**Background**
Farm-machinery dealers want a battery-powered multirotor drone that sprays small and steep fields where a tractor cannot go. Their customers are spraying contractors, who carry it in a pickup and refill it at the field's edge. We would build 200 a year. We are a light metal and plastics workshop with no carbon-laminating line, and at this volume we cannot pay for large injection tools.

**Goals**
- Carry 10 litres (10 kg) of spray liquid.
- Empty a full tank in 5 minutes or less, over a swath of at least 3 m.
- Draw about 3.3 kW in the hover with a full tank, and fly for at least 5 minutes on one pack.
- Weigh 15 kg with the pack and without liquid.
- Fold by hand, without tools, to fit within 750 x 750 x 600 mm.
- Let one person change the pack in the field without tools.
- Survive a fully laden drop of 100 mm (1.4 m/s) onto its landing gear without lasting bend.

**Constraints**
- Power comes from the pack that dealers already stock: 44.4 V, 14 Ah, 210 A lasting, 126 x 240 x 56 mm, 3.7 kg, with a carrying handle at one end.
- The tank's outlet must take the G1/4 hose fittings that dealers stock.
- It works in its own spray mist, dust and light rain, and is washed down daily.
- Works cost: 3,800 euros, pack included.

**Design reasoning**

## What ten litres asks of the aircraft

1. **Design mass: 27 kg.** The brief's 15 kg suits carbon tubes and plates. We cannot laminate them, and buying them in strains the cost aim, so I use aluminium and estimate 17 kg with the pack. Laden weight is 27 x 9.81 = 265 N, or 66 N per rotor of four. For climbs and gusts each rotor must give 120 N: 480 / 265 = 1.8 times the weight.

2. **Four rotors, not six.** Six rotors with the same disc area would be 622 mm across. With the same gap between tips they would sit 815 mm from the centre instead of 675 mm, and need two more motors, controllers and arms. Four serve the cost aim and the folded size. The price is that the aircraft cannot fly on after losing one. The flight controller must therefore be set to fence it in over ground cleared of people, with a margin for its fall still to be worked out; the model has no such setting yet.

3. **Propellers of 762 mm.** Four have 1.82 m² of disc. Ideal hover power is 265 x √(265 / (2 x 1.2 x 1.82)) = 2.1 kW, so 3.3 kW allows an overall efficiency of 63%. At 600 mm the draw would be 3.3 x 762 / 600 = 4.2 kW. Neighbouring rotors stand 955 mm apart, with 193 mm between tips.

## Keeping liquid, pack and electronics apart

4. **Tank low, pack on it, hub on top.** A pack inside the hub would mean opening the electronics in the field. Here it lies on two rubber pads between tank and hub, under two straps, and slides out toward the tail. It clears the hub's lower shell by 10 mm.

5. **The legs carry the liquid.** Four screws hang the tank, through the 2 mm battery plate, from clamps on the legs, so on the ground its weight goes straight down them. In flight the legs hang it from the hub deck. An 8 mm stud under each clamp enters an 8.3 mm hole in the plate and holds the splayed legs together without relying on friction.

6. **Springy landing gear.** Legs (20 x 1.5 mm) and skids (20 x 1 mm) are 7075, for its high yield strength. The skids stand 542 mm apart and have foam sleeves at their ends.

## Arms that fold past their own nozzles

7. **Fold sideways.** Folded downward, the nozzle tip would swing on a radius of √(367² + 244²) = 441 mm about a hinge only 432 mm above the floor. So each arm turns 130 degrees about an upright pin, all the same way round.

8. **Take bending off the pin.** At full thrust the fold sees 120 N x 0.362 m = 43 N m. The 5 mm pin guides the fold and holds the arm while it is unlocked. A threaded sleeve bridges both halves with 0.08 mm of play, and its 20 degree cone draws their faces together. Its own tightness and an O-ring's drag are only friction, and 6.5 turns would free the thread. So a spring catch on the inner half drops into a groove round the sleeve, which can then back off by 0.5 mm at most, a quarter of a turn. A finger lifts the catch to unlock the arm.

9. **Tubes of 35 x 1 mm.** The worst moment is at the outer hub clamp: 120 N x 0.529 m = 63 N m. On a section modulus of 883 mm³ that is 72 MPa, well below 6061-T6's yield of about 240 MPa. Fatigue at the clamp's edge and the cross-pin holes has still to be worked out. A dowel in each inner clamp enters a notch in the tube, which sets the rotor upright.

## What each rotor needs, and what it gets

| | Needs | Has |
|---|---|---|
| Hover torque, at an assumed 2,600 rpm and 85% | 825 W x 0.85 / 272 rad/s = 2.6 N m | 3 N m lasting |
| Full-thrust torque | 2.6 x 120 / 66 = 4.7 N m | 6.4 N m peak |
| Controller current | 52 A limit | 80 A |
| Thrust on the lower bearing | 120 N of lift + 60 N of preload = 180 N | 6901: about 360 N, a quarter of its static rating |

10. **Direct drive.** A 100 rpm/V outrunner needs no gearbox to wear in the mist. Air passes through slots in its base and windows in its bell. The controller sits below it on a finned lid.

11. **Blades on steel bushes.** At 4,400 rpm a 70 g blade, with its mass about 0.15 m out, pulls 0.07 x 461² x 0.15 = 2.2 kN. On a 10 mm bush through an 8 mm root that is 28 MPa. A bolt directly in the nylon would put its threads against the root.

## Spray, current and leads

12. **One nozzle under each rotor.** Four tips of 0.6 L/min at 3 bar use 2.4 L/min, so the tank lasts 10 / 2.4 = 4.2 minutes. The pump gives 5 L/min open. Each tip is turned so that its fan lies across the track.

13. **Supply.** Four controllers at 52 A take 208 A, and pump and power module 1.9 A: all of the pack's 210 A. The tolerance of the controllers' limits must be worked out, and the limits lowered to suit. The main plug is rated 180 A lasting and 300 A peak, so full throttle is for bursts, whose longest time has yet to be set.

14. **Leads inside, hoses outside.** Each arm's loom lies coiled in the tubes, so the fold can draw on its slack. The 8 mm hoses hang below the arms, away from the electronics.

## Making 200 a year

- **Tank:** rotomoulded HDPE, 3 mm wall, which needs only a low-pressure tool. Threaded inserts are heat-set into closed bosses, so no fastener pierces the wall. Moulding shrinkage scatters them, so M5 screws pass 8 mm holes under heavy washers.
- **Hub cover and lower shell:** vacuum-formed ASA, 1.6 mm, with draft and rounded edges.
- **Plates:** 2 mm 6061, laser cut; the lower plate is routed.
- **Clamps, mounts, lids, propeller hubs, sleeve catches:** milled 6061. Hinge halves and sleeves are turned, then milled.
- **Shafts and bushes:** turned 303 stainless.
- **Seals:** moulded EPDM rings round the arms, and a cut foam gasket under the cover.
- **Bought:** motor windings and magnets, controllers, blades, nozzles, pump, radar, flow meter, antenna and flight electronics.

## Assembly and service

1. Fit inserts, necks, outlet, pump, radar and battery plate to the tank.
2. Add clamps, legs, sockets, tees and skids.
3. Build the deck with its arm clamps, board and lower shell, set it on the legs, then tighten the tank clamps.
4. Build motors and arms on the bench. Push each arm in to its dowel.
5. Plug in the signal leads, close the clamps with the upper plate, then plug in the power leads.
6. Fit the antenna and the arms' hose ties and unions, then the cover, the propellers and the hose tees under the hub. Test for leaks.
7. Load the pack, strap it and plug it in.

The cover lifts off with the arms in place. Nozzles come off with one screw. The strainer comes out with a hand-turned cap, once the hose is pulled from the cap's elbow.

## Check against the brief

- **10 litres:** the tank is laid out for 10 litres plus air; fill to be tested.
- **Empty in 5 minutes:** 4.2 minutes by calculation; pump delivery at 3 bar to be tested.
- **3 m swath:** 2 x 1 m x tan 55° + 0.96 m = 3.8 m from 1 m up; drift and downwash to be tested.
- **3.3 kW hover:** estimated at 74 A; to be tested.
- **5 minutes' flight:** 80% of 14 Ah at 74 A gives 9 minutes; to be tested.
- **15 kg:** missed, at an estimated 17 kg. This is the price of aluminium. Will the buyer take 17 kg, or should we work out what bought-in carbon parts would save and cost?
- **Folded size:** met, about 675 x 645 x 520 mm with blades and antenna folded, against 750 x 750 x 600 mm.
- **Folding and pack change without tools:** met; catches, sleeves, straps and main plug are all worked by hand.
- **Laden drop:** not shown yet. The gear is estimated to stay elastic to 1.6 m/s, against 1.4 m/s; the bending of legs and skids, also with one skid touching first, must be worked out, then tested.
- **Stocked pack and G1/4 outlet:** the outlet cap takes G1/4: met. The pack's size fits, but whether the stocked pack has a protection board and can take the QS10 plug must still be asked of the dealers.
- **Mist, dust and washing:** to be tested.
- **No laminating or large injection tools:** met.
- **Cost:** not costed; parts and work must be priced against the 3,800 euros before release. Four rotors, aluminium tubes and low-pressure tools serve it.

There are two more weak spots. There is no stop button: the handset disarms the motors, and pulling the plug isolates everything. That plug lies in among the propellers, so on the ground the flight controller must stop them also when the handset's link is lost, a setting still to be made and tried. The main supply has no fuse, so that none can blow in flight. The pack's protection board must therefore cut off a short before the leads catch fire, which has to be tested.

## Held up by sums, tests and answers

The model that follows is the aluminium aircraft, with no carbon parts to save weight. The fence's margin, the short-circuit test and the buyer's answer on the weight hold up its release, as do the costing and the other points left open above.

design.py (build123d, millimetres) builds the pieces and their assembly, and ends with product, the parts list, where each made piece names the folder of its shop programs. Part 1 of 3:

FILE: design.py
"""Four-rotor 10 litre crop sprayer with folding arms. The tail faces -y."""

import functools
import math

from build123d import *


# ---------------------------------------------------------------- layout
ROTOR_R = 675
ARM_Z = 432
ARM_ANGLES = (-45, 45, 135, 225)  # near right, far right, far left, near left
ROTOR_ANGLES = (-91, -82, -81, -79)
BLADE_LAGS = ((3, -3), (0, 0), (0, 0), (0, 0))
CLOCKWISE = (True, False, True, False)
VALVE_ANGLES = (-20, 195, -90, -115)  # where each drip valve points
FAN_ANGLE = 90  # every tip is turned in its cap until its fan lies across the track
CLEAR = {3: 3.4, 4: 4.5, 5: 5.5, 6: 6.6}  # clearance holes
PITCH = {3: 0.5, 4: 0.7, 5: 0.8, 6: 1}
LEAD_IN, CLAMP_PLAY = 0.5, 0.1  # a slit clamp is bored oversize, and its screw takes up the play

# ---------------------------------------------------------------- hub
PLATE_T = 2
CLAMP_W, CLAMP_T, CLAMP_H = 56, 12, 28
CLAMP_RADII, CLAMP_SCREW_Y, CLAMP_TAP = (92, 140), 22.5, 12
CLAMP_RING_D, CLAMP_POST_W = 41, 10  # above the tube only a ring and two posts are left
KEY_D, KEY_L, KEY_NOTCH = 4, 14, 4.05  # a dowel in the inner clamp enters a notch in the tube's end: it sets the rotor upright and stops the arm
DECK_Z = ARM_Z - CLAMP_H  # top of the lower plate
BELLY_Z = DECK_Z - PLATE_T
LOWER_PLAN, LOWER_CORNER = (140, 179.5, 228), 15  # half width, half length, x + y on the arm faces
EDGE_BREAK = 0.3  # round the lower plate and its lead window, on both faces
UPPER_PLAN, HATCH_PLAN = (127, 136, 212), (62, 84, 113)
COVER_PLAN, COVER_CORNER = (138.5, 178, 226), 14
DECK_GASKET_W, DECK_GASKET_T = 6.5, 3  # closed-cell foam round the deck's edge, squeezed a third by the cover
COVER_Z, COVER_WALL, DRAFT, RIM_R = DECK_Z + 2, 1.6, 3, 6
RIM_Z, RIM_DROP = 483, 7
RIDGES = ((0, 518, 7), (57, 513, 7), (108, 493, 3.5), (150, 471, 0))  # x, crest, sag to the next
LAMP_Z, LAMP_D, PORT_Z, PORT_D, SEAL_T = 467, 12, 429, 10, 1
RING_D, RING_T, RING_NECK_L, RING_PARTING, RING_PRESS = 56, 5.5, 5, 2, 0.3  # neck and flange both press on the cover
ARM_SLOT = 40  # open downward, so that the cover lifts off with the arms in place
BRACKET_Y, BRACKET, BRACKET_RELIEF = 26, (13, 20, 14), 3.6  # the relief bridges the gasket
BRACKET_SCREW_Z, BRACKET_FOOT_X, BRACKET_FOOT_Y, BRACKET_TAP = 9.5, -8, 6, 7.5
TRAY, TRAY_H, TRAY_WALL, TRAY_DRAFT = (140, 224), 17, 1.6, 8
TRAY_FLANGE, TRAY_SCREW = (152, 254), (52, 120)
DRAIN_HOLE, DRAIN_HOLE_Y = 3, 90  # in the lower shell's floor
LEAD_X, LEAD_PITCH, LEAD_D = 16.5, 13, 9
LEAD_BUSH, LEAD_BUSH_Y, LEAD_BUSH_R = (29, 22, 13), -105, 4  # split rubber round both main leads, from the saddle out through the shell
LEAD_FLANGE = (33, 2, 9)  # one each side of the saddle takes a pull on the leads
LEAD_Z = BELLY_Z - LEAD_BUSH[2] / 2
LEAD_WINDOW, LEAD_WINDOW_Y = (44, 40), -72
SADDLE, SADDLE_Y, SADDLE_SQUEEZE, SADDLE_SCREW_X = (46, 8, 14.5), -100.5, 1, 18.5  # squeezes the bush against the plate
SENSOR_GROMMET, PUMP_GROMMET = ((98, 0), 18), ((-40, -140), 12)  # place and hole
SENSOR_LEAD_D, SENSOR_WAY, PUMP_LEAD_D, RUBBER_GRIP = 3, 3, 6, 0.2  # each lead has a tight hole of its own
BOARD_PLAN, BOARD_T, BOARD_LIFT = (60, 78, 108), 2, 8
BOARD_POSTS = ((53, 22), (-53, 22), (53, -22), (-53, -22), (0, 47), (0, -47))
SOCKET_R, PUMP_OUTLET, MODULE_OUTLET = 60, (-18, -64), (0, 66)
TERMINAL_PITCH, TERMINAL_Y, TERMINAL_D, TERMINAL_H, TERMINAL_SPIGOT, LUG_T, LUG_L = 20, -63, 14, 11, 9, 2, 24  # M6 terminals under the board
BOARD_TOP = DECK_Z + BOARD_LIFT + BOARD_T
CONTROLLER, PAD_T, CONTROLLER_PORT_Z = (48, 72, 20), 3, 12
SIGNAL_PLUG, BULLET_D, PLUG_IN, PLUG_OUT = (5, 4), 5.5, 6, 9

# ---------------------------------------------------------------- arms
TUBE_D, TUBE_WALL = 35, 1
HINGE_R, PIN_Y, PIN_D, FOLD = 313, 14, 5, 130  # pin
FITTING_D, NOSE_D, CABLE_BORE, HOLLOW_D, HOLLOW_X = 41, 44.42, 16, 33, 12
SOCKET_BORE = TUBE_D + 0.1  # bond line
KNUCKLE_R, KNUCKLE_ROOT, KNUCKLE_CLEAR = 5.5, 3.2, 8.8
TONGUE_HALF, SLOT_HALF, SLOT_LEAD, LUG_HALF = 7.4, 7.5, 1, 14
FORK_END, FORK_SEAT, TONGUE_END, TONGUE_SEAT = -75, -40, 67, 34
FORK_PIN_X, TONGUE_PIN_X, CROSS_PIN_D = -50, 52, 4
PIN_GRIP, CROSS_PIN_CLEAR = 0.02, 4.1  # dowels are tight in the fittings, and free in the bonded tubes
BUSH_L = 11.5
# The sleeve screws onto the fork, and its cone draws the tongue onto the butt faces; its bore fits the noses of both halves
LOCK_D, LOCK_PITCH, LOCK_FROM, LOCK_TO, LOCK_TRAVEL = 48, 2, -37, -23, 70
SLEEVE_BORE, SEAT_X, CONE = 44.5, 23, 20  # the seat and the lead-ins are cones of 20 degrees a side
FLARE = 2 * math.tan(math.radians(CONE))
SEAL_X, SEAL_GROOVE_D, SEAL_GROOVE_W = 20, 42, 2  # the O-ring drags on the sleeve over the whole length of the thread
SLEEVE_D, SLEEVE_FROM, SLEEVE_TO, SLEEVE_TAPER = 57, -37, 32, 18
FLUTES, FLUTE_D, FLUTE_DEPTH = 14, 12, 1.2
# A spring catch on the fork drops into a groove round the sleeve, which can then back off by a quarter of a turn at most. It swings on the same dowel as the arm keys
CATCH_X, CATCH_Z, CATCH_LIFT, CATCH_SWING = -43, 26, 20, 61  # pivot, the angle that frees the sleeve, and the one at which the tail meets the fork
CATCH_GROOVE, CATCH_GROOVE_D, CATCH_SPRING_L = (-34, -27), 52.4, 3
CATCH_LUG, CATCH_LUG_Y, CATCH_LUG_TOP, CATCH_BAR = (8, 5, 11), -1.5, 3.5, 4  # the spring sits beside the lug
CATCH_PROFILE = [(-2, -4), (2, -4), (4, -2), (4, CATCH_BAR), (9.5, CATCH_BAR), (9.5, 0.3), (11.5, 0.3), (25, 10), (23.25, 12.44), (15.7, 7),
                 (-9, 7), (-9, CATCH_BAR), (-4, CATCH_BAR), (-4, -2)]  # from the pivot; the nose's slope lets the sleeve lift it on the way in
INNER_L, OUTER_L = 190, 260
INNER_START, OUTER_START = HINGE_R + FORK_SEAT - INNER_L, HINGE_R + TONGUE_SEAT
KEY_X = CLAMP_RADII[0] - INNER_START
TIE_RADII, HOSE_D, HOSE_DROP = (215, 475), 8, 33
UNION_R, UNION_DROP, UNION_TILT, UNION_L = 570, 45, 11, 40


def on_seat(d):
    """Where the lock's seat has the diameter d."""
    return SEAT_X + (SLEEVE_BORE - d) / FLARE, d


# Turned outlines: (place along the axis, diameter).
FORK_OUTSIDE = [(FORK_END, FITTING_D - 1), (FORK_END + 0.5, FITTING_D), (LOCK_FROM, FITTING_D), (LOCK_FROM, LOCK_D - 3), (LOCK_FROM + 1.5, LOCK_D), (LOCK_TO - 2, LOCK_D),
                (LOCK_TO, NOSE_D), (KNUCKLE_R, NOSE_D)]
FORK_INSIDE = [(FORK_END, SOCKET_BORE + 1), (FORK_END + LEAD_IN, SOCKET_BORE), (FORK_SEAT, SOCKET_BORE), (FORK_SEAT, HOLLOW_D), (-HOLLOW_X, HOLLOW_D),
               (-HOLLOW_X, CABLE_BORE), (KNUCKLE_R, CABLE_BORE)]
TONGUE_OUTSIDE = [(-KNUCKLE_R, NOSE_D), on_seat(NOSE_D), on_seat(FITTING_D), (TONGUE_END - 3, FITTING_D), (TONGUE_END, TUBE_D + 2.5)]  # its end picks up the sleeve
TONGUE_INSIDE = [(-KNUCKLE_R, CABLE_BORE), (HOLLOW_X, CABLE_BORE), (HOLLOW_X, HOLLOW_D), (TONGUE_SEAT, HOLLOW_D), (TONGUE_SEAT, SOCKET_BORE),
                 (TONGUE_END - LEAD_IN, SOCKET_BORE), (TONGUE_END, SOCKET_BORE + 1)]
SLEEVE_NECK, SLEEVE_THREAD, SLEEVE_RELIEF, SLEEVE_FUNNEL = 41.3, (SLEEVE_FROM + 1, -24), (-16, 48.5), 45.8
SLEEVE_OUTSIDE = [(SLEEVE_FROM, SLEEVE_D - 2), (SLEEVE_FROM + 1, SLEEVE_D), (CATCH_GROOVE[0], SLEEVE_D), (CATCH_GROOVE[0], CATCH_GROOVE_D),
                  (CATCH_GROOVE[1], CATCH_GROOVE_D), (CATCH_GROOVE[1], SLEEVE_D), (SLEEVE_TAPER, SLEEVE_D), (SLEEVE_TO, 47)]
SLEEVE_INSIDE = [(SLEEVE_FROM, LOCK_D + 2), (SLEEVE_THREAD[0], LOCK_D), (SLEEVE_THREAD[1], LOCK_D), (SLEEVE_THREAD[1], SLEEVE_RELIEF[1]), SLEEVE_RELIEF,
                 (SLEEVE_RELIEF[0], SLEEVE_FUNNEL), (SLEEVE_RELIEF[0] + (SLEEVE_FUNNEL - SLEEVE_BORE) / FLARE, SLEEVE_BORE), on_seat(SLEEVE_BORE), on_seat(SLEEVE_NECK),
                 (SLEEVE_TO, SLEEVE_NECK)]

# ---------------------------------------------------------------- motor mounts, about the rotor's axis at the arm's height
MOUNT_FROM, MOUNT_TO, MOUNT_W, MOUNT_NOSE = -58, 45, 58, 10
MOUNT_TOP, MOUNT_BOTTOM, MOUNT_ROOF, MOUNT_WALL = 10, -21, 4, 3
COLLAR_END, COLLAR_SEAT = -110, OUTER_START + OUTER_L - ROTOR_R
KEEL_W, KEEL_BLEND, LUG_FROM, LUG_TO, LUG_BOTTOM, PINCH_Z = 14, 6.5, -102, -88, -29.5, -26
SLIT_W, SLIT_END, CROSS_BOLT_X, CROSS_BOLT_HOLE = 3, -84, -75, 3.1  # a close hole, since this bolt clocks the mount
CROSS_SLIT_W, CROSS_SLIT_Z = 1, -4  # a saw cut across the slit's end frees the collar's jaws, so that they close on the tube
MOUNT_WAY_Z, PHASE_X, PHASE_HOLE = -5, -30, 11
LID_SCREWS = [(x, y) for x in (-52, 28) for y in (-24.5, 24.5)]
LID_T, LID_BOSS_R, LID_TAP, FIN_GAP, FIN_H = 5, 4.5, 7, 3, 3
FIN_GAPS_X = (-45, -40, -35, -30, -25, -20, -15, 35, 40)
FIN_NOTCHES_X, FIN_NOTCH_Y = range(-10, 21, 5), 20  # the fins go on along both edges, beside the rod's flange
LID_DRAINS, LID_DRAIN_D = [(-51, y) for y in (-10, 10)], 4  # water that runs down the phase leads leaves here, below the controller's sockets
ESC, ESC_X, ESC_BLOCK, ESC_PORT_PITCH = (76, 38, 12), 2, (16, 9), 6.2  # its sockets lie in a raised block at the outer end

# ---------------------------------------------------------------- motors, from the mount's top
MOTOR_D, MOTOR_H = 88, 44
MOTOR_PCD, SPIGOT_D, SPIGOT_H = 40, 30, 2
SHAFT_D, BEARING_D, BEARING_W = 12, 24, 6  # 6901
# The lower bearing is pressed in (N7) and takes the thrust. The upper one slides (H7) until a wave spring has preloaded both; retaining compound then holds them
LOWER_SEAT, UPPER_SEAT, PRELOAD_H = BEARING_D - 0.015, BEARING_D + 0.02, 1.5
POST_D, POST_TOP, STATOR_Z, STATOR_D, STATOR_H = 32, 33, 13, 81, 20
BASE_H, BASE_WELL = 8, (48, 72, 3)  # the well: two diameters and its floor
# Cooling air passes the slots in the base's rim, the stator and the bell's windows, whose spokes are the fan's vanes
VENTS, INLET_W, WINDOW_RADII, WINDOW_CORNER, SPOKE_W = 8, 10, (26, 40.5), 3.2, 4
CAN_Z, CAN_BORE, BELL_Z, BELL_SEAT, BELL_HUB_Z = 9, 85.4, 38, 41, 35
BELL_HUB_D, SHAFT_HEAD_D, SHAFT_HEAD_H, SHAFT_TAP = 30, 16, 3, 11
SHAFT_END, END_WASHER_T = 1 - SPIGOT_H, 2  # short of the inner ring, so that the end screw, set with thread locker, clamps it under a heavy washer
SPACER_FROM, SPACER_TO = BEARING_W - SPIGOT_H, POST_TOP - BEARING_W
BASE_OUTSIDE = [(-SPIGOT_H, SPIGOT_D - 1.05), (LEAD_IN - SPIGOT_H, SPIGOT_D - 0.05), (0, SPIGOT_D - 0.05), (0, 74), (2.5, 74), (BASE_H - 1, 85), (BASE_H, 85),
                (BASE_H, 34), (STATOR_Z, 34), (STATOR_Z, POST_D - 0.04), (POST_TOP - LEAD_IN, POST_D - 0.04), (POST_TOP, POST_D - 1.04)]
BASE_INSIDE = [(-SPIGOT_H, BEARING_D + 1), (LEAD_IN - SPIGOT_H, LOWER_SEAT), (SPACER_FROM, LOWER_SEAT), (SPACER_FROM, 21), (SPACER_TO - PRELOAD_H, 21),
               (SPACER_TO - PRELOAD_H, UPPER_SEAT), (POST_TOP - LEAD_IN, UPPER_SEAT), (POST_TOP, BEARING_D + 1)]
BELL_OUTSIDE = [(POST_TOP, 15.5), (BELL_HUB_Z, 15.5), (BELL_HUB_Z, BELL_HUB_D), (BELL_Z, BELL_HUB_D), (BELL_Z, CAN_BORE - 1.04), (BELL_Z + LEAD_IN, CAN_BORE - 0.04),
                (BELL_SEAT, CAN_BORE - 0.04), (BELL_SEAT, MOTOR_D), (MOTOR_H - 1, MOTOR_D), (MOTOR_H, MOTOR_D - 2)]
BELL_INSIDE = [(POST_TOP, SHAFT_D), (MOTOR_H - LEAD_IN, SHAFT_D), (MOTOR_H, SHAFT_D + 1)]
SHAFT_OUTSIDE = [(SHAFT_END, SHAFT_D - 1.01), (SHAFT_END + LEAD_IN, SHAFT_D - 0.01), (POST_TOP, SHAFT_D - 0.01), (POST_TOP + LEAD_IN, SHAFT_D + 0.04), (MOTOR_H, SHAFT_D + 0.04),
                 (MOTOR_H, SHAFT_HEAD_D - 0.05), (MOTOR_H + SHAFT_HEAD_H - LEAD_IN, SHAFT_HEAD_D - 0.05), (MOTOR_H + SHAFT_HEAD_H, SHAFT_HEAD_D - 1.05)]
SPACER_D, SPACER_BORE = 15, 12.1

# ---------------------------------------------------------------- propellers
PIVOT_X, ROOT_R, ROOT_T, WASHER_T, WASHER_D = 30, 11, 8, 1, 20
WAVE_T, WAVE_GAP = 0.5, 0.7  # a wave washer sets each blade's friction over the stack's 0.2 of scatter
# Each blade swings on a steel bush, which is sunk in hub and plate and clamped between them by bolt and lock nut. Its 2.2 kN bears with 28 MPa on the root
PIVOT_D, PIVOT_HOLE, PIVOT_BORE, EAR_SINK, PLATE_SINK = 10, 5.3, 10.1, 1.5, 1
EAR_Z, EAR_FROM, HUB_FOOT, HUB_BLOCK, HUB_PLATE_T = 8, 22, 12, (30, 26), 3  # the nuts lie under the ears
HUB_FLANGE_W, HUB_FLANGE_T, HUB_SCREW = 47, 5, (10, 18.5)
HUB_H = HUB_FOOT + ROOT_T + 2 * WASHER_T + WAVE_GAP
PIVOT_L = EAR_SINK + HUB_H - HUB_FOOT + PLATE_SINK
PIVOT_OUTSIDE = [(0, PIVOT_D - 0.6), (0.3, PIVOT_D), (PIVOT_L - 0.3, PIVOT_D), (PIVOT_L, PIVOT_D - 0.6)]
EAR_SEAT, PLATE_SEAT = PIVOT_D - 0.02, PIVOT_D + 0.05
BLADE_Z = MOTOR_H + HUB_FOOT + WASHER_T + ROOT_T / 2
BLADE_FOLD, BLADE_SWING = 90, 105
BLADE_ROWS = (  # from the pivot: leading edge, trailing edge, thickness, twist, rise
    (10, 10, -10, 7.5, 0, 0), (28, 12, -13, 7, 6, 0), (55, 18, -28, 6.5, 17, -1), (85, 21, -39, 6, 17.5, -1.5), (130, 21, -36, 5, 13, -1),
    (200, 19, -28, 4, 9, 0), (280, 15, -19, 2.8, 7, 2), (330, 11, -13, 2, 6, 3.5), (351, 4, -9, 1.4, 5.5, 4.5))

# ---------------------------------------------------------------- spray rods
ROD_X, ROD_D, ROD_WALL, ROD_L = 5, 18, 1, 152
ROD_FLANGE_D, ROD_FLANGE_T, ROD_PCD, ROD_SPIGOT = 34, 3.5, 26, 24
ROD_SLOT_Z, ROD_SLOT_L, ROD_SLOT_W = -66, 30, 7
ROD_TOP = MOUNT_BOTTOM - LID_T - ROD_FLANGE_T
ROD_BORE = ROD_D - 2 * ROD_WALL
FLANGE_OUTSIDE = [(-ROD_SPIGOT, ROD_BORE - 1.1), (LEAD_IN - ROD_SPIGOT, ROD_BORE - 0.1), (0, ROD_BORE - 0.1), (0, ROD_FLANGE_D), (ROD_FLANGE_T, ROD_FLANGE_D)]
FLANGE_BORE = 13
# The hose is led out through the rod's foot and pushed into the nozzle's inlet; the nozzle then slides on, and a pinch screw holds it
NOZZLE_GRIP, NOZZLE_COLLAR_D, NOZZLE_LUG_W, NOZZLE_PINCH = 12, 22.5, 9, (0, -14.5, -3.5)
NOZZLE_INLET = (-10, 6)  # floor and mouth of the push-in port

# ---------------------------------------------------------------- landing gear
LEG_D, LEG_Y, SPLAY = 20, 62, 21.5
LEG_WALL, SKID_WALL = 1.5, 1
SKID_X, SKID_L, FOAM_D, FOAM_L, PLUG_T = 271, 486, 38, 160, 2
SKID_Z, FOAM_WALL = FOAM_D / 2, (FOAM_D - LEG_D + 0.5) / 2  # the foam is stretched on
TAN, COS = math.tan(math.radians(SPLAY)), math.cos(math.radians(SPLAY))
LEG_TOP_X = SKID_X - (BELLY_Z - SKID_Z) * TAN
LEG_SPAN = (BELLY_Z - SKID_Z) / COS
LEG_BORE, BOSS_D, LEG_BOLT = LEG_D + 0.1, 26, 14
HEAD_D, HEAD_L, LEG_SEAT, LEG_SOCKET_L, HEAD_TAP = 30, 22, 19, 47, 9.5
HEAD_SCREWS = [(x, y) for x in (-5, 8) for y in (-6.5, 6.5)]
TEE_W, TEE_L, TEE_SEAT, TEE_H = 28, 32, 13, 40
LEG_L = LEG_SPAN - LEG_SEAT - TEE_SEAT
HEAD_OUTSIDE = [(-LEG_SOCKET_L, BOSS_D - 1), (0.5 - LEG_SOCKET_L, BOSS_D), (-HEAD_L - 2, BOSS_D), (-HEAD_L, HEAD_D), (6, HEAD_D)]
HEAD_INSIDE = [(-LEG_SOCKET_L, LEG_BORE + 1), (LEAD_IN - LEG_SOCKET_L, LEG_BORE), (-LEG_SEAT, LEG_BORE), (-LEG_SEAT, 0), (6, 0)]

# ---------------------------------------------------------------- tank
TANK_TOP, SUMP_Z, LEDGE_Z, TANK_WALL, TANK_EDGE_R, TANK_RIM_R, TANK_ROOT_R = 314, 125, 149, 3, 8, 6, 3  # 10 litres and an air space
TANK_FRONT = [(34, SUMP_Z), (70, 142), (158, 245), (158, 272), (132, TANK_TOP)]
TANK_SIDE = [(-48, SUMP_Z), (20, SUMP_Z), (116, 221), (116, 320), (-139, 320), (-160, 290), (-160, 215)]
TANK_PLAN = [(110, -170), (164, -84), (164, 80), (142, 124)]
CHEEK, CHEEK_NORMAL = (116, -160, 258), (8, -5, -2)  # the tail's corners fall in toward the funnel
LEDGE_FRONT, LEDGE_FROM, LEDGE_TO = [(117, LEDGE_Z), (125, 240)], -30, 102
NOSE_PLAN, NOSE_BOTTOM, NOSE_TOP = [(100, 80), (100, 256), (56, 304)], 234, 297
RECESSES = (((-165, 55, 257), (-122, 38, 243)), ((-165, 29, 268), (-140, 26, 262)))  # y, half width, top: at the mouth and at the back
WELL, WELL_Y, WELL_Z, WELL_DRAFT, GUTTER_W = (140, 192), -5, 284, 2, 18  # a drained recess stiffens the roof and gives room for the straps
NOTCH_X, NOTCH_Z, NOTCH_END = 76, 268, -125
FILLER_Y, BOSS_TOP, FILLER_BOSS_D, FILLER_D, FILLER_TOP, FILLER_BORE, FILLER_PITCH = 215, 310, 144, 100, 345, 88, 4
DRAIN_Y, DRAIN_D, DRAIN_Z, DRAIN_BORE, DRAIN_PITCH = -14, 45, 107, 30, 2
NECK_FLANGE_T, NECK_SPIGOT = 3, 3  # spin-welded necks
FILLER_NECK = (FILLER_D, FILLER_PITCH, FILLER_BORE, FILLER_TOP - BOSS_TOP)
DRAIN_NECK = (DRAIN_D, DRAIN_PITCH, DRAIN_BORE, SUMP_Z - DRAIN_Z)
TANK_PORTS = ((FILLER_Y, BOSS_TOP, FILLER_BORE + 2 * NECK_SPIGOT, 1), (DRAIN_Y, SUMP_Z, DRAIN_BORE + 2 * NECK_SPIGOT, -1))
NUT_D = {5: 9, 4: 8}  # M5 inserts in the roof and M4 in the floor, each with a knurl 0.4 larger
NUT_L, NUT_FLANGE, NUT_FLANGE_D, NUT_HOLE_L = 11, 1.5, 12, 12  # heat-set in closed bosses: no fastener pierces the wall
# The tank shrinks unevenly: its inserts stray by 2.7 across the roof and by 1.4 under pump and radar, so their screws pass wide holes under large washers
HANGER_HOLE = 8  # for M5, in the battery plate and the tank clamps
FOOT_HOLE, FOOT_T = 5.5, 3  # the feet of pump and radar, held by M4
LARGE_WASHER = {5: (5.3, 15, 2), 4: (4.3, 12, 1)}  # bore, outside, thickness: DIN 7349, which stays flat over its wide hole, and ISO 7093
HANGER_X, SHELF_SCREW_Y, PUMP_Y, PUMP_FEET, RADAR_Y, RADAR_FEET = 98, 34, 72, (33, 14), 235, 38
SHELF_Z = TANK_TOP + NUT_FLANGE + PLATE_T  # top of the battery plate
SHELF_PLAN = [(112, -152), (130, -126), (130, 96), (108, 118)]
SHELF_WINDOWS = ((0, 0, 54, 84), (0, -112, 54, 60), (0, 95, 54, 26), (96, -112, 40, 48), (75, 0, 26, 64), (116, 0, 16, 84), (92, 96, 36, 24))  # x, y and size, both sides alike
HANGER_LEG_X = SKID_X - (SHELF_Z - SKID_Z) * TAN
HANGER_H, HANGER_TAB_T, HANGER_TAB_W, HANGER_LUG, HANGER_LUG_W, HANGER_PINCH_Y = 18, 8, 20, 27, 14, 22  # ring and tab carry the full tank through a hard landing
HANGER_RING, HANGER_MID, HANGER_PINCH_Z = (36, 29), -HANGER_H / 2 * TAN, 11  # a socket on the pinch nut clears the battery plate
TIE_STUD_X, TIE_STUD_D, TIE_STUD_H, TIE_STUD_PLAY = 117, 8, 2.5, 0.3  # a stud under each tab enters the battery plate, which so ties the splayed legs together
GASKET_T, PORT_THREAD, PORT_PITCH = 2, 13.16, 1.337  # G1/4
OUTLET_D, OUTLET_FLOOR, OUTLET_H = 62, 8, 24
OUTLET_FLUTES, OUTLET_FLUTE_R = 8, 34  # a grip for wet gloves, 3 deep
OUTLET_Z = DRAIN_Z - GASKET_T - OUTLET_FLOOR
BATTERY, BATTERY_Y = (126, 240, 56), -10
HANDLE, BATTERY_LEAD_Y = (96, 30, 12, 8), -108  # width, reach, height, bar
MAT, MAT_X = (30, 230, 1.5), 44  # two rubber pads, onto which the straps pull the pack
BATTERY_Z = SHELF_Z + MAT[2]
STRAP_Y, STRAP_W, STRAP_T, STRAP_SLOT = (-82, 62), 25, 1.2, 3

# ---------------------------------------------------------------- antenna
MAST_R, MAST_CLAMP_T, MAST_RING_D, MAST_PAD_Z, MAST_PAD_W = 246, 14, 48, 27, 18
MAST_LUG, MAST_LUG_W, MAST_PINCH_Y = -36, 12, -31
MAST_PIVOT, MAST_SEAT, MAST_D, MAST_WALL, MAST_L, ANTENNA_D = 12, 26, 8, 1, 66, 60


# ================================================================ sketches
def outline(points, plane=Plane.XY):
    with BuildSketch(plane) as sketch:
        Polygon(*points, align=None)
    return sketch.sketch


def both_sides(half):
    return half + [(-x, y) for x, y in reversed(half)]


def octagon(plan, corner, plane=Plane.XY):
    """A hub outline: square ends and sides, with a face at 45 degrees for each arm."""
    x, y, cut = plan
    with BuildSketch(plane) as sketch:
        Polygon(*both_sides([(cut - y, -y), (x, x - cut), (x, cut - x), (cut - y, y)]), align=None)
        fillet(sketch.vertices(), corner)
    return sketch.sketch


def section(outside, inside=0, axis=Axis.Z):
    """Half the section of a turned piece; inside is an outline or one bore."""
    if not isinstance(inside, list):
        inside = [(outside[0][0], inside), (outside[-1][0], inside)]
    points = outside + inside[::-1]
    if axis == Axis.X:
        return outline([(at, d / 2) for at, d in points[::-1]])
    return outline([(d / 2, at) for at, d in points], Plane.XZ)


def clamp_bore(d, thick):
    """The bore of a slit clamp for a tube of diameter d, with a lead-in at both ends."""
    bore, end = d + CLAMP_PLAY, thick / 2
    return [(-end, bore + 2 * LEAD_IN), (LEAD_IN - end, bore), (end - LEAD_IN, bore), (end, bore + 2 * LEAD_IN)]


def polar(radius, angle, side=0):
    c, s = math.cos(math.radians(angle)), math.sin(math.radians(angle))
    return radius * c - side * s, radius * s + side * c


def corners(x, y):
    return [(sx * x, sy * y) for sx in (1, -1) for sy in (1, -1)]


UP, DOWN = (Align.CENTER, Align.CENTER, Align.MIN), (Align.CENTER, Align.CENTER, Align.MAX)
ALONG_X, ALONG_Y = (0, 90, 0), (-90, 0, 0)
CLAMP_SCREWS = [polar(r, a, y) for a in ARM_ANGLES for r in CLAMP_RADII for y in (-CLAMP_SCREW_Y, CLAMP_SCREW_Y)]
SOCKET_SCREWS = [(s * (LEG_TOP_X + x), s * (at + y)) for s in (1, -1) for at in (-LEG_Y, LEG_Y) for x, y in HEAD_SCREWS]
MOTOR_SCREWS = [polar(MOTOR_PCD / 2, a) for a in ARM_ANGLES]
FLANGE_SCREWS = [polar(ROD_PCD / 2, a) for a in ARM_ANGLES]
SADDLE_SCREWS = [(LEAD_X + x, SADDLE_Y) for x in (-SADDLE_SCREW_X, SADDLE_SCREW_X)]
TERMINALS = [(LEAD_X + x / 2, TERMINAL_Y) for x in (-TERMINAL_PITCH, TERMINAL_PITCH)]
SHELF_SCREWS = corners(HANGER_X, SHELF_SCREW_Y)
PIVOTS = [(PIVOT_X, 0), (-PIVOT_X, 0)]
PUMP_SCREWS = [(x, PUMP_Y + y) for x, y in corners(*PUMP_FEET)]
RADAR_SCREWS = [(x, RADAR_Y) for x in (-RADAR_FEET, RADAR_FEET)]
LEAN = math.tan(math.radians(DRAFT))
RING_R, RING_FOOT = COVER_PLAN[2] / math.sqrt(2) - (ARM_Z - COVER_Z) * LEAN - RING_PRESS, ARM_Z - COVER_Z
BRACKET_X = COVER_PLAN[0] - COVER_WALL - (DECK_Z - COVER_Z) * LEAN
BRACKET_SCREWS = [(s * (BRACKET_X + BRACKET_FOOT_X), s * (at + y)) for s in (1, -1) for at in (-BRACKET_Y, BRACKET_Y) for y in (-BRACKET_FOOT_Y, BRACKET_FOOT_Y)]


def side_wall(y):
    """The cover's outer face at a bracket screw; z points out."""
    return Location((BRACKET_X - BRACKET_SCREW_Z * LEAN, y, DECK_Z + BRACKET_SCREW_Z), (0, 90 - DRAFT, 0)) * Pos(0, 0, COVER_WALL)


def tail_wall(z):
    """The cover's outer face at the tail; z points out."""
    return Location((0, (z - COVER_Z) * LEAN - COVER_PLAN[1], z), (90 - DRAFT, 0, 0))


SIDE_SCREWS = [Rot(0, 0, turn) * side_wall(y) for turn in (0, 180) for y in (-BRACKET_Y, BRACKET_Y)]


# ================================================================ hub
def lower_plan():
    with BuildSketch() as sketch:
        add(octagon(LOWER_PLAN, LOWER_CORNER))
        with Locations((LEAD_X, LEAD_WINDOW_Y)):
            RectangleRounded(*LEAD_WINDOW, 6, mode=Mode.SUBTRACT)
    return sketch.sketch


def make_lower_plate():
    with BuildPart() as plate:
        extrude(lower_plan(), PLATE_T)
        chamfer(plate.faces().filter_by(Axis.Z).edges(), EDGE_BREAK)
        with Locations(*CLAMP_SCREWS, *SOCKET_SCREWS):
            Hole(CLEAR[4] / 2)
        with Locations(*BRACKET_SCREWS, *BOARD_POSTS, *SADDLE_SCREWS):
            Hole(CLEAR[3] / 2)
        with Locations(*corners(*TRAY_SCREW)):
            Hole(4.2 / 2)  # M3 clinch nuts
        for spot, d in (SENSOR_GROMMET, PUMP_GROMMET):
            with Locations(spot):
                Hole(d / 2)
    return plate.part


def make_deck_gasket():
    with BuildPart() as gasket:
        with BuildSketch():
            edge = add(octagon(LOWER_PLAN, LOWER_CORNER))
            offset(edge, amount=-DECK_GASKET_W, mode=Mode.SUBTRACT)
        extrude(amount=DECK_GASKET_T)
    return gasket.part


def make_upper_plate():
    with BuildPart() as plate:
        with BuildSketch():
            add(octagon(UPPER_PLAN, 12))
            add(octagon(HATCH_PLAN, 12), mode=Mode.SUBTRACT)
            with Locations((0, 110), (0, -110)):
                SlotOverall(76, 24, mode=Mode.SUBTRACT)
            with Locations((96, 0), (-96, 0)):
                SlotOverall(76, 30, rotation=90, mode=Mode.SUBTRACT)
        extrude(amount=PLATE_T)
        with Locations(*CLAMP_SCREWS):
            Hole(CLEAR[4] / 2)
    return plate.part


def clamp_profile():
    with BuildSketch(Plane.YZ) as sketch:
        Rectangle(CLAMP_W, 2 * CLAMP_H)
        Rectangle(CLAMP_W - 2 * CLAMP_POST_W, CLAMP_H, align=(Align.CENTER, Align.MIN), mode=Mode.SUBTRACT)
        Circle(CLAMP_RING_D / 2)
        fillet([v for v in sketch.vertices() if 0 < v.Y < CLAMP_RING_D / 2 and abs(v.X) < CLAMP_W / 2], 3.2)
    return sketch.sketch


def make_arm_clamp():
    with BuildPart() as clamp:
        extrude(clamp_profile(), CLAMP_T / 2, both=True)
        revolve(section(clamp_bore(TUBE_D, CLAMP_T), 0, Axis.X), Axis.X, mode=Mode.SUBTRACT)
        with Locations((0, CLAMP_W / 2)):
            Box(CLAMP_T, CLAMP_W, SLIT_W, mode=Mode.SUBTRACT)
        for y in (-CLAMP_SCREW_Y, CLAMP_SCREW_Y):
            with Locations((0, y, CLAMP_H)):
                Hole(CLEAR[4] / 2, CLAMP_H)
            with Locations((0, y, 0), (0, y, -CLAMP_H)):
                Hole(2, CLAMP_TAP)
                Hole((4 - PITCH[4]) / 2)
        with Locations((0, 0, -CLAMP_H)):
            Hole((KEY_D - PIN_GRIP) / 2, KEY_L)
    return clamp.part


def bracket_profile():
    deep, _, high = BRACKET
    return outline([(-deep, 0), (0, 0), (-high * LEAN, high), (-deep, high)], Plane.XZ)


def make_cover_bracket():
    with BuildPart() as bracket:
        extrude(bracket_profile(), BRACKET[1] / 2, both=True)
        Box(2 * BRACKET_RELIEF, BRACKET[1], 2 * BRACKET_RELIEF, mode=Mode.SUBTRACT)
        with Locations(Location((-BRACKET_SCREW_Z * LEAN, 0, BRACKET_SCREW_Z), (0, 90 - DRAFT, 0)), (BRACKET_FOOT_X, BRACKET_FOOT_Y), (BRACKET_FOOT_X, -BRACKET_FOOT_Y)):
            Hole(1.5, BRACKET_TAP)
            Hole((3 - PITCH[3]) / 2, 30)
    return bracket.part


def lead_way(depth):
    """The section of the main leads' bush, hanging from z = 0."""
    with BuildSketch(Plane.XZ) as sketch:
        Rectangle(LEAD_BUSH[0], depth, align=(Align.CENTER, Align.MAX))
        fillet(sketch.vertices().group_by(Axis.Y)[0], LEAD_BUSH_R)
    return sketch.sketch


def saddle_profile():
    with BuildSketch(Plane.XZ) as sketch:
        Rectangle(SADDLE[0], SADDLE[2], align=(Align.CENTER, Align.MAX))
        RectangleRounded(LEAD_BUSH[0], 2 * (LEAD_BUSH[2] - SADDLE_SQUEEZE), LEAD_BUSH_R, mode=Mode.SUBTRACT)
    return sketch.sketch


def make_lead_saddle():
    with BuildPart() as saddle:
        extrude(saddle_profile(), SADDLE[1] / 2, both=True)
        with Locations((SADDLE_SCREW_X, 0), (-SADDLE_SCREW_X, 0)):
            Hole(1.5, BRACKET_TAP)
            Hole((3 - PITCH[3]) / 2)
    return saddle.part


def crest(x):
    """The cover's middle section: hollow scallops between its ridges."""
    for (x0, z0, sag), (x1, z1, _) in zip(RIDGES, RIDGES[1:]):
        if abs(x) <= x1:
            t = (abs(x) - x0) / (x1 - x0)
            return z0 + (z1 - z0) * t - 4 * sag * t * (1 - t)


def roof(x, y):
    """The ridges sink into the rim toward both ends."""
    across = abs(x) / COVER_PLAN[0]
    rim, reach = RIM_Z - RIM_DROP * across**2, 182 - 92 * across**1.7
    middle = (crest(x - 2) + crest(x) + crest(x + 2)) / 3
    return rim + (middle - rim) * (1 - min(abs(y) / reach, 1.4) ** 2.4)


def under_roof(x, y, wall):
    slope = (roof(x + 4, y) - roof(x - 4, y)) / 8
    return x + wall * slope / math.hypot(1, slope), roof(x, y) - wall / math.hypot(1, slope)


@functools.cache
def cover_body(wall, below=0):
    """The cover as a solid, less a wall all round (a little thicker under the roof, which is drawn least), and carried on below its edge."""
    with BuildPart() as body:
        for y in range(-190, 191, 38):
            with BuildSketch(Plane.XZ.offset(-y)):
                with BuildLine():
                    top = Spline(*[under_roof(x, y, 1.05 * wall) for x in range(-144, 145, 6)])
                    Polyline(top @ 1, (144, COVER_Z - 40), (-144, COVER_Z - 40), top @ 0)
                make_face()
        loft()
        with BuildSketch(Plane.XY.offset(COVER_Z - below)):
            add(octagon(COVER_PLAN, COVER_CORNER))
            if wall or below:
                offset(amount=below * LEAN - wall)
        extrude(amount=150, taper=DRAFT, mode=Mode.INTERSECT)
        fillet(body.faces().sort_by(Axis.Z)[-1].edges(), RIM_R - wall)
    return body.part


def make_cover():
    with BuildPart() as cover:
        add(cover_body(0))
        add(cover_body(COVER_WALL, 10), mode=Mode.SUBTRACT)
        for angle in ARM_ANGLES:
            with BuildSketch(Plane.YZ.rotated((0, 0, angle)).offset(RING_R - 15)):
                with Locations((0, ARM_Z - ARM_SLOT)):
                    SlotCenterToCenter(2 * ARM_SLOT, ARM_SLOT, rotation=90)
            extrude(amount=25, mode=Mode.SUBTRACT)
        for z, d in ((LAMP_Z, LAMP_D), (PORT_Z, PORT_D)):
            with Locations(tail_wall(z)):
                Hole(d / 2, 5)
        with Locations(*SIDE_SCREWS):
            Hole(CLEAR[3] / 2, 5)
    return cover.part


def tray_body(wall):
    """The lower shell as a solid, hanging from z = 0; with a wall, the room in it."""
    with BuildPart() as body:
        with BuildSketch():
            RectangleRounded(TRAY[0] - 2 * wall, TRAY[1] - 2 * wall, 22 - wall)
        extrude(amount=wall - TRAY_H, taper=TRAY_DRAFT)
        fillet(body.faces().sort_by(Axis.Z)[0].edges(), 4 - wall)
    return body.part


def make_lower_shell():
    with BuildPart() as shell:
        add(tray_body(0))
        with BuildSketch():
            Rectangle(*TRAY_FLANGE)
        extrude(amount=-TRAY_WALL)
        add(tray_body(TRAY_WALL), mode=Mode.SUBTRACT)
        with Locations(*corners(*TRAY_SCREW)):
            Hole(CLEAR[3] / 2)
        with Locations((0, DRAIN_HOLE_Y), (0, -DRAIN_HOLE_Y)):
            Hole(DRAIN_HOLE / 2)
        extrude(Pos(LEAD_X, SADDLE_Y) * lead_way(LEAD_BUSH[2]), TRAY_FLANGE[1] / 4, dir=(0, -1, 0), mode=Mode.SUBTRACT)  # open, so that the shell comes off past the leads
    return shell.part


RING_OUTSIDE = [(-2, RING_D), (RING_T - 1.5, RING_D), (RING_T, RING_D - 4), (RING_T, 42), (RING_T + 3, 39)]


def make_arm_ring():
    """z points out along the arm, and x down. The neck fills the cover's notch, the flange leans with its wall, and the foot stands on the deck's gasket."""
    wall, neck = Plane(Rot(0, -DRAFT, 0)), ARM_SLOT + 2 * RING_PRESS
    with BuildPart() as ring:
        revolve(section(RING_OUTSIDE))
        split(bisect_by=wall)
        with BuildSketch(Plane.XY.offset(-RING_NECK_L)):
            Circle(neck / 2)
            Rectangle(RING_FOOT, neck, align=(Align.MIN, Align.CENTER))
        extrude(amount=RING_NECK_L + RING_PARTING)
        split(bisect_by=Plane.YZ.offset(RING_FOOT), keep=Keep.BOTTOM)
        Hole((TUBE_D - 1) / 2)
    return ring.part


def make_power_board():
    with BuildPart() as board:
        extrude(octagon(BOARD_PLAN, 4), BOARD_T)
        with Locations(*BOARD_POSTS):
            Hole(3.2 / 2)
        with Locations(*TERMINALS):
            Hole((TERMINAL_SPIGOT + 0.2) / 2)
        with Locations(*[polar(SOCKET_R, a, y) for a in ARM_ANGLES for y in (-3.6, 3.6)]):
            Hole(4.5 / 2)  # XT60 pins
        with Locations(*[(x + pin, y) for x, y in (PUMP_OUTLET, MODULE_OUTLET) for pin in (-2.5, 2.5)]):
            Hole(1.8 / 2)  # XT30 pins
    return board.part


def make_damping_pad():
    with BuildPart() as pad:
        with BuildSketch():
            RectangleRounded(CONTROLLER[0] - 4, CONTROLLER[1] - 4, 3)
        extrude(amount=PAD_T)
    return pad.part


# ================================================================ arms
def plain_tube(d, wall, length, holes=()):
    """A tube along x from 0, with upright cross holes."""
    with BuildPart() as tube:
        with BuildSketch(Plane.YZ):
            Circle(d / 2)
            Circle(d / 2 - wall, mode=Mode.SUBTRACT)
        extrude(amount=length)
        for x, size in holes:
            with Locations((x, 0)):
                Hole(size / 2)
    return tube.part


INNER_HOLES = [(HINGE_R + FORK_PIN_X - INNER_START, CROSS_PIN_CLEAR)]
OUTER_HOLES = [(HINGE_R + TONGUE_PIN_X - OUTER_START, CROSS_PIN_CLEAR), (ROTOR_R + CROSS_BOLT_X - OUTER_START, CROSS_BOLT_HOLE)]


def key_notch():
    """Seen from above: the notch for the clamp's dowel, with a flared mouth."""
    with BuildSketch() as sketch:
        SlotCenterPoint((0, 0), (KEY_X, 0), KEY_NOTCH)
        with Locations((-KEY_NOTCH / 2, 0)):
            RegularPolygon(KEY_NOTCH + 1, 4)
    return sketch.sketch


def make_inner_tube():
    with BuildPart() as tube:
        add(plain_tube(TUBE_D, TUBE_WALL, INNER_L, INNER_HOLES))
        extrude(key_notch(), -TUBE_D, mode=Mode.SUBTRACT)
    return tube.part


def make_outer_tube():
    return plain_tube(TUBE_D, TUBE_WALL, OUTER_L, OUTER_HOLES)


def knuckle_profile(way):
    """A hinge half from above, lying toward way along x: its butt face, its knuckle, and the bevel that ends the fold."""
    bevel = polar(100, 90 - FOLD / 2)
    with BuildSketch() as sketch:
        Polygon(*[(way * x, y) for x, y in [(0, -40), (bevel[0], -40), (bevel[0], PIN_Y + bevel[1]), (0, PIN_Y)]][::way], align=None)
        with Locations((0, PIN_Y)):
            Circle(KNUCKLE_R)
        fillet([v for v in sketch.vertices() if abs(v.X) < 10 and v.Y > 0 and way * v.X > -0.01], KNUCKLE_ROOT)
    return sketch.sketch


def make_hinge_fork():
    with BuildPart() as fork:
        revolve(section(FORK_OUTSIDE, FORK_INSIDE, Axis.X), Axis.X)
        extrude(knuckle_profile(-1), LOCK_D, both=True, mode=Mode.INTERSECT)
        with Locations((0, PIN_Y, LUG_HALF), Location((0, PIN_Y, -LUG_HALF), (180, 0, 0))):
            Cylinder(KNUCKLE_CLEAR, NOSE_D, align=UP, mode=Mode.SUBTRACT)
        with Locations((0, NOSE_D / 2)):
            Box(2 * KNUCKLE_CLEAR, NOSE_D, 2 * SLOT_HALF, mode=Mode.SUBTRACT)
        mouth = [(KNUCKLE_R - SLOT_LEAD, -SLOT_HALF), (KNUCKLE_R, -SLOT_HALF - SLOT_LEAD), (KNUCKLE_R, SLOT_HALF + SLOT_LEAD), (KNUCKLE_R - SLOT_LEAD, SLOT_HALF)]
        extrude(outline(mouth, Plane.XZ), NOSE_D, both=True, mode=Mode.SUBTRACT)
        with Locations((0, PIN_Y)):
            Hole((PIN_D - PIN_GRIP) / 2)
        with Locations((FORK_PIN_X, 0)):
            Hole((CROSS_PIN_D - PIN_GRIP) / 2)
        with Locations((CATCH_X, CATCH_LUG_Y, CATCH_Z + CATCH_LUG_TOP)):
            Box(*CATCH_LUG, align=DOWN)
        with Locations(Location((CATCH_X, 0, CATCH_Z), ALONG_Y)):
            Hole((KEY_D - PIN_GRIP) / 2)
    return fork.part


def make_hinge_tongue():
    with BuildPart() as tongue:
        revolve(section(TONGUE_OUTSIDE, TONGUE_INSIDE, Axis.X), Axis.X)
        revolve(section([(SEAL_X - SEAL_GROOVE_W / 2, LOCK_D), (SEAL_X + SEAL_GROOVE_W / 2, LOCK_D)], SEAL_GROOVE_D, Axis.X), Axis.X, mode=Mode.SUBTRACT)
        extrude(knuckle_profile(1), LOCK_D, both=True, mode=Mode.INTERSECT)
        with Locations(Location((0, PIN_Y, TONGUE_HALF), (0, 0, 180)), Location((0, PIN_Y, -TONGUE_HALF), (180, 0, 180))):
            Cylinder(KNUCKLE_CLEAR, NOSE_D, align=UP, mode=Mode.SUBTRACT)
        with Locations((0, PIN_Y)):
            Hole((PIN_D + 0.05) / 2)  # runs on a stock dowel
        with Locations((TONGUE_PIN_X, 0)):
            Hole((CROSS_PIN_D - PIN_GRIP) / 2)
    return tongue.part


FLUTE_R = (SLEEVE_D + FLUTE_D) / 2 - FLUTE_DEPTH


def make_lock_sleeve():
    with BuildPart() as sleeve:
        revolve(section(SLEEVE_OUTSIDE, SLEEVE_INSIDE, Axis.X), Axis.X)
        with BuildSketch(Plane.YZ):
            with PolarLocations(FLUTE_R, FLUTES):
                Circle(FLUTE_D / 2)
        extrude(amount=50, both=True, mode=Mode.SUBTRACT)
    return sleeve.part


def catch_profile():
    with BuildSketch(Plane.XZ) as sketch:
        Polygon(*CATCH_PROFILE, align=None)
        fillet([v for v in sketch.vertices() if abs(v.Y - CATCH_BAR) < 0.01], 1.5)
        fillet([v for v in sketch.vertices() if v.X > 20], 1)
    return sketch.sketch


def make_sleeve_catch():
    """From its pivot: nose and finger lip toward +x, and a tail for the spring toward -x."""
    with BuildPart() as catch:
        extrude(catch_profile(), KEY_L / 2, both=True)
        with BuildSketch():
            with Locations((0.25, -0.1)):
                RectangleRounded(11.5, CATCH_LUG[1] + CATCH_SPRING_L + 0.2, 1.5)  # room for lug and spring
        extrude(amount=20, both=True, mode=Mode.SUBTRACT)
        with Locations(Rot(*ALONG_Y)):
            Hole((KEY_D + 0.1) / 2)
    return catch.part


def mount_plan():
    y = MOUNT_W / 2
    return outline([(MOUNT_FROM, -y), (MOUNT_TO - MOUNT_NOSE, -y), (MOUNT_TO, MOUNT_NOSE - y), (MOUNT_TO, y - MOUNT_NOSE), (MOUNT_TO - MOUNT_NOSE, y), (MOUNT_FROM, y)])


def mount_pocket():
    """The controller's room, stepped in round the lid screws."""
    (x0, _), (x1, y1) = LID_SCREWS[0], LID_SCREWS[-1]
    with BuildSketch() as sketch:
        with Locations(((x0 + x1) / 2, 0)):
            RectangleRounded(x1 - x0 - 2 * LID_BOSS_R, MOUNT_W - 2 * MOUNT_WALL, 4.2)
        with Locations(((MOUNT_FROM + MOUNT_TO) / 2, 0)):
            RectangleRounded(MOUNT_TO - MOUNT_FROM - 2 * MOUNT_WALL, 2 * (y1 - LID_BOSS_R), 4.2)
    return sketch.sketch


def collar_profile():
    with BuildSketch(Plane.YZ) as sketch:
        Circle(FITTING_D / 2)
        with Locations((0, LUG_BOTTOM / 2)):
            Rectangle(KEEL_W, -LUG_BOTTOM)
        fillet([v for v in sketch.vertices() if LUG_BOTTOM + 1 < v.Y < -1], KEEL_BLEND)
    return sketch.sketch


def make_motor_mount():
    with BuildPart() as mount:
        extrude(Pos(0, 0, MOUNT_BOTTOM) * mount_plan(), MOUNT_TOP - MOUNT_BOTTOM)
        extrude(Pos(COLLAR_END, 0) * collar_profile(), MOUNT_FROM - COLLAR_END, dir=(1, 0, 0))
        shoulder = [(MOUNT_FROM, MOUNT_TOP), (MOUNT_FROM, MOUNT_TOP + 15), (MOUNT_FROM - 15, MOUNT_TOP + 15)]
        extrude(outline(shoulder, Plane.XZ), MOUNT_W, both=True, mode=Mode.SUBTRACT)
        for x0, x1 in ((COLLAR_END, LUG_FROM), (LUG_TO, MOUNT_FROM)):  # the keel stays only as the pinch lug
            with Locations(((x0 + x1) / 2, 0, MOUNT_BOTTOM)):
                Box(x1 - x0, MOUNT_W, 20, align=DOWN, mode=Mode.SUBTRACT)
        revolve(section([(COLLAR_END, TUBE_D + 1.1), (COLLAR_END + LEAD_IN, SOCKET_BORE), (COLLAR_SEAT, SOCKET_BORE)], 0, Axis.X), Axis.X, mode=Mode.SUBTRACT)
        extrude(Pos(0, 0, MOUNT_BOTTOM) * mount_pocket(), MOUNT_TOP - MOUNT_ROOF - MOUNT_BOTTOM, dir=(0, 0, 1), mode=Mode.SUBTRACT)
        with Locations(Location((MOUNT_FROM, 0, MOUNT_WAY_Z), ALONG_X)):
            Hole(CABLE_BORE / 2, 12)
        with BuildSketch(Plane.XY.offset(-10)):
            SlotCenterPoint((COLLAR_END, 0), (SLIT_END, 0), SLIT_W)
        extrude(amount=-30, mode=Mode.SUBTRACT)
        with Locations((SLIT_END, 0, CROSS_SLIT_Z)):
            Box(CROSS_SLIT_W, MOUNT_W, FITTING_D, align=DOWN, mode=Mode.SUBTRACT)
        with Locations(Location(((LUG_FROM + LUG_TO) / 2, 0, PINCH_Z), ALONG_Y)):
            Hole(CLEAR[3] / 2)
        with Locations((CROSS_BOLT_X, 0)):
            Hole(CROSS_BOLT_HOLE / 2)
        Hole(SPIGOT_D / 2)
        with Locations((PHASE_X, 0)):
            Hole(PHASE_HOLE / 2)
        with Locations(*MOTOR_SCREWS):
            Hole(CLEAR[4] / 2)
        with Locations(*[(x, y, MOUNT_BOTTOM) for x, y in LID_SCREWS]):
            Hole(1.5, LID_TAP)
            Hole((3 - PITCH[3]) / 2, LID_TAP + 2)
    return mount.part

def make_finned_lid():
    with BuildPart() as lid:
        extrude(mount_plan(), -LID_T)
        with Locations(*[(x, 0, -LID_T) for x in FIN_GAPS_X]):
            Box(FIN_GAP, MOUNT_W, FIN_H, align=UP, mode=Mode.SUBTRACT)
        with BuildSketch(Plane.XY.offset(-LID_T)):
            with Locations(*[(x, side * MOUNT_W / 2) for x in FIN_NOTCHES_X for side in (1, -1)]):
                SlotCenterToCenter(MOUNT_W - 2 * FIN_NOTCH_Y, FIN_GAP, rotation=90)
        extrude(amount=FIN_H, mode=Mode.SUBTRACT)
        with Locations(*LID_SCREWS):
            Hole(CLEAR[3] / 2)
        with Locations(*LID_DRAINS):
            Hole(LID_DRAIN_D / 2)
        with Locations(*[(ROD_X + x, y) for x, y in FLANGE_SCREWS]):
            Hole(1.5)
    return lid.part


def mast_clamp_profile():
    with BuildSketch(Plane.YZ) as sketch:
        Circle(MAST_RING_D / 2)
        with Locations((0, MAST_PAD_Z / 2)):
            Rectangle(MAST_PAD_W, MAST_PAD_Z)
        with Locations((MAST_LUG / 2, 0)):
            Rectangle(-MAST_LUG, MAST_LUG_W)
        fillet([v for v in sketch.vertices() if abs(math.hypot(v.X, v.Y) - MAST_RING_D / 2) < 0.01 and v.X < MAST_PAD_W], 3.2)
    return sketch.sketch


def make_mast_clamp():
    with BuildPart() as clamp:
        extrude(mast_clamp_profile(), MAST_CLAMP_T / 2, both=True)
        revolve(section(clamp_bore(FITTING_D, MAST_CLAMP_T), 0, Axis.X), Axis.X, mode=Mode.SUBTRACT)
        with Locations((0, MAST_LUG / 2)):
            Box(MAST_CLAMP_T, -MAST_LUG, SLIT_W, mode=Mode.SUBTRACT)
        with Locations((0, MAST_PINCH_Y)):
            Hole(CLEAR[3] / 2)
        with Locations((0, 0, MAST_PAD_Z)):
            Hole(2, 10)
    return clamp.part


def make_mast():
    return plain_tube(MAST_D, MAST_WALL, MAST_L)


# ================================================================ motors and propellers
def make_motor_base():
    with BuildPart() as base:
        revolve(section(BASE_OUTSIDE, BASE_INSIDE))
        revolve(section([(BASE_WELL[2], BASE_WELL[1]), (BASE_H, BASE_WELL[1])], BASE_WELL[0]), mode=Mode.SUBTRACT)
        with BuildSketch(Plane.XY.offset(BASE_WELL[2])):
            with PolarLocations(BASE_WELL[1] / 2 + 2, VENTS, 180 / VENTS):
                Rectangle(INLET_W + 2, INLET_W)
        extrude(amount=BASE_H, mode=Mode.SUBTRACT)
        with Locations(*MOTOR_SCREWS):
            Hole(2)
        with Locations((PHASE_X, 0)):
            Hole(PHASE_HOLE / 2)
    return base.part


def bell_windows():
    with BuildSketch() as sketch:
        Circle(WINDOW_RADII[1])
        Circle(WINDOW_RADII[0], mode=Mode.SUBTRACT)
        with PolarLocations(sum(WINDOW_RADII) / 2, VENTS, 180 / VENTS):
            Rectangle(WINDOW_RADII[0], SPOKE_W, mode=Mode.SUBTRACT)
        fillet(sketch.vertices().filter_by(lambda v: abs(v.Y) > 0.01), WINDOW_CORNER)
    return sketch.sketch


def make_motor_bell():
    with BuildPart() as bell:
        revolve(section(BELL_OUTSIDE, BELL_INSIDE))
        extrude(bell_windows(), MOTOR_H, mode=Mode.SUBTRACT)
        with Locations(*corners(*HUB_SCREW)):
            Hole(2, 2 * MOTOR_H)
    return bell.part


def make_motor_shaft():
    with BuildPart() as shaft:
        revolve(section(SHAFT_OUTSIDE))
        with Locations((0, 0, SHAFT_END)):
            Hole(2.5, SHAFT_TAP)
            Hole((5 - PITCH[5]) / 2, SHAFT_TAP + 3)
    return shaft.part


def make_bearing_spacer():
    with BuildPart() as spacer:
        revolve(section([(SPACER_FROM, SPACER_D), (SPACER_TO, SPACER_D)], SPACER_BORE))
    return spacer.part


def hub_block():
    with BuildSketch() as sketch:
        RectangleRounded(*HUB_BLOCK, 4)
    return sketch.sketch


def hub_plan():
    with BuildSketch() as sketch:
        with BuildLine():
            x, y = HUB_BLOCK[0] / 2, HUB_BLOCK[1] / 2
            Polyline((PIVOT_X, ROOT_R), (x, y), (-x, y), (-PIVOT_X, ROOT_R))
            Polyline((PIVOT_X, -ROOT_R), (x, -y), (-x, -y), (-PIVOT_X, -ROOT_R))
            for s in (1, -1):
                ThreePointArc((s * PIVOT_X, ROOT_R), (s * (PIVOT_X + ROOT_R), 0), (s * PIVOT_X, -ROOT_R))
        make_face()
    return sketch.sketch


def hub_footprint():
    """The ears, and a flange each side for the screws into the bell."""
    with BuildSketch() as sketch:
        add(hub_plan())
        RectangleRounded(HUB_BLOCK[0], HUB_FLANGE_W, 5)
        fillet([v for v in sketch.vertices() if abs(abs(v.Y) - HUB_BLOCK[1] / 2) < 0.01], 4.2)
    return sketch.sketch


def make_propeller_hub():
    with BuildPart() as hub:
        extrude(hub_footprint(), HUB_FLANGE_T)
        extrude(hub_plan(), HUB_FOOT)
        extrude(hub_block(), HUB_H)
        with PolarLocations(EAR_FROM, 2):
            Box(PIVOT_X, HUB_FLANGE_W, EAR_Z, align=(Align.MIN, Align.CENTER, Align.MIN), mode=Mode.SUBTRACT)
        revolve(section([(0, SHAFT_HEAD_D + 2 * LEAD_IN), (LEAD_IN, SHAFT_HEAD_D), (HUB_H, SHAFT_HEAD_D)]), mode=Mode.SUBTRACT)
        with Locations(*corners(*HUB_SCREW)):
            Hole(CLEAR[4] / 2)
        with Locations(*[(x, y, HUB_FOOT) for x, y in PIVOTS]):
            CounterBoreHole(PIVOT_HOLE / 2, EAR_SEAT / 2, EAR_SINK)
    return hub.part


def make_propeller_plate():
    with BuildPart() as plate:
        extrude(hub_plan(), HUB_PLATE_T)
        with Locations(*PIVOTS):
            Hole(PIVOT_HOLE / 2)
            Hole(PLATE_SEAT / 2, PLATE_SINK)
    return plate.part


def make_pivot_bush():
    with BuildPart() as bush:
        revolve(section(PIVOT_OUTSIDE, PIVOT_HOLE))
    return bush.part


def aerofoil(x, lead, trail, thick, twist, rise, hand):
    """A blade section; hand is 1 for a rotor that turns anticlockwise."""
    camber, blunt = 0.03 * (lead - trail) * min(twist / 5, 1), max(0.12, 1 - twist / 10)
    def skin(side):
        for k in range(9):
            t = (1 - math.cos(k * math.pi / 8)) / 2
            half = thick * math.sqrt(t * (1 - t)) * (1 + (1 - blunt) * (0.45 - 0.9 * t))
            y, z = polar(lead + (trail - lead) * t, twist, 4 * camber * t * (1 - t) + side * half)
            yield hand * y, z + rise
    with BuildSketch(Plane.YZ.offset(x)) as sketch:
        with BuildLine():
            Spline(*skin(1))
            Spline(*skin(-1))
        make_face()
    return sketch.sketch


def make_blade(hand):
    with BuildPart() as blade:
        loft([aerofoil(*row, hand) for row in BLADE_ROWS])
        with BuildSketch():
            with Locations((3.5, 0)):
                SlotCenterToCenter(7, 2 * ROOT_R)
        extrude(amount=ROOT_T / 2, both=True)
        Hole(PIVOT_BORE / 2)
    return blade.part


def make_stator():
    """36 wound teeth on a carrier."""
    with BuildPart() as stator:
        with BuildSketch(Plane.XY.offset(STATOR_Z)):
            Circle(STATOR_D / 2)
            with PolarLocations(STATOR_D / 2, 36, 5):
                Rectangle(8, 1.8, mode=Mode.SUBTRACT)
            Circle(POST_D / 2, mode=Mode.SUBTRACT)
            with PolarLocations(21.5, 8):
                Circle(3.5, mode=Mode.SUBTRACT)
        extrude(amount=STATOR_H)
        for z, way in ((STATOR_Z, -1), (STATOR_Z + STATOR_H, 1)):
            with BuildSketch(Plane.XY.offset(z)):
                with PolarLocations(33.5, 36):
                    Rectangle(10, 4.4)
            extrude(amount=3.5 * way)
    return stator.part


def make_magnet_ring():
    """42 magnets in a steel can."""
    with BuildPart() as ring:
        revolve(section([(CAN_Z, MOTOR_D - 1.6), (CAN_Z + 2, MOTOR_D), (BELL_SEAT, MOTOR_D)], CAN_BORE))
        with BuildSketch(Plane.XY.offset(STATOR_Z)):
            with PolarLocations(STATOR_D / 2 + 1.6, 42):
                Rectangle(2.2, 5)
        extrude(amount=STATOR_H)
    return ring.part


# ================================================================ spray rods
def make_rod_flange():
    with BuildPart() as flange:
        revolve(section(FLANGE_OUTSIDE, FLANGE_BORE))
        with Locations(*FLANGE_SCREWS):
            Hole(CLEAR[3] / 2)
    return flange.part


def make_drop_rod():
    with BuildPart() as rod:
        revolve(section([(-ROD_L, ROD_D), (0, ROD_D)], ROD_BORE))
        with BuildSketch(Plane.YZ):
            with Locations((0, ROD_SLOT_Z)):
                SlotOverall(ROD_SLOT_L, ROD_SLOT_W, rotation=90)  # the hose goes in here
        extrude(amount=-ROD_D, mode=Mode.SUBTRACT)
    return rod.part
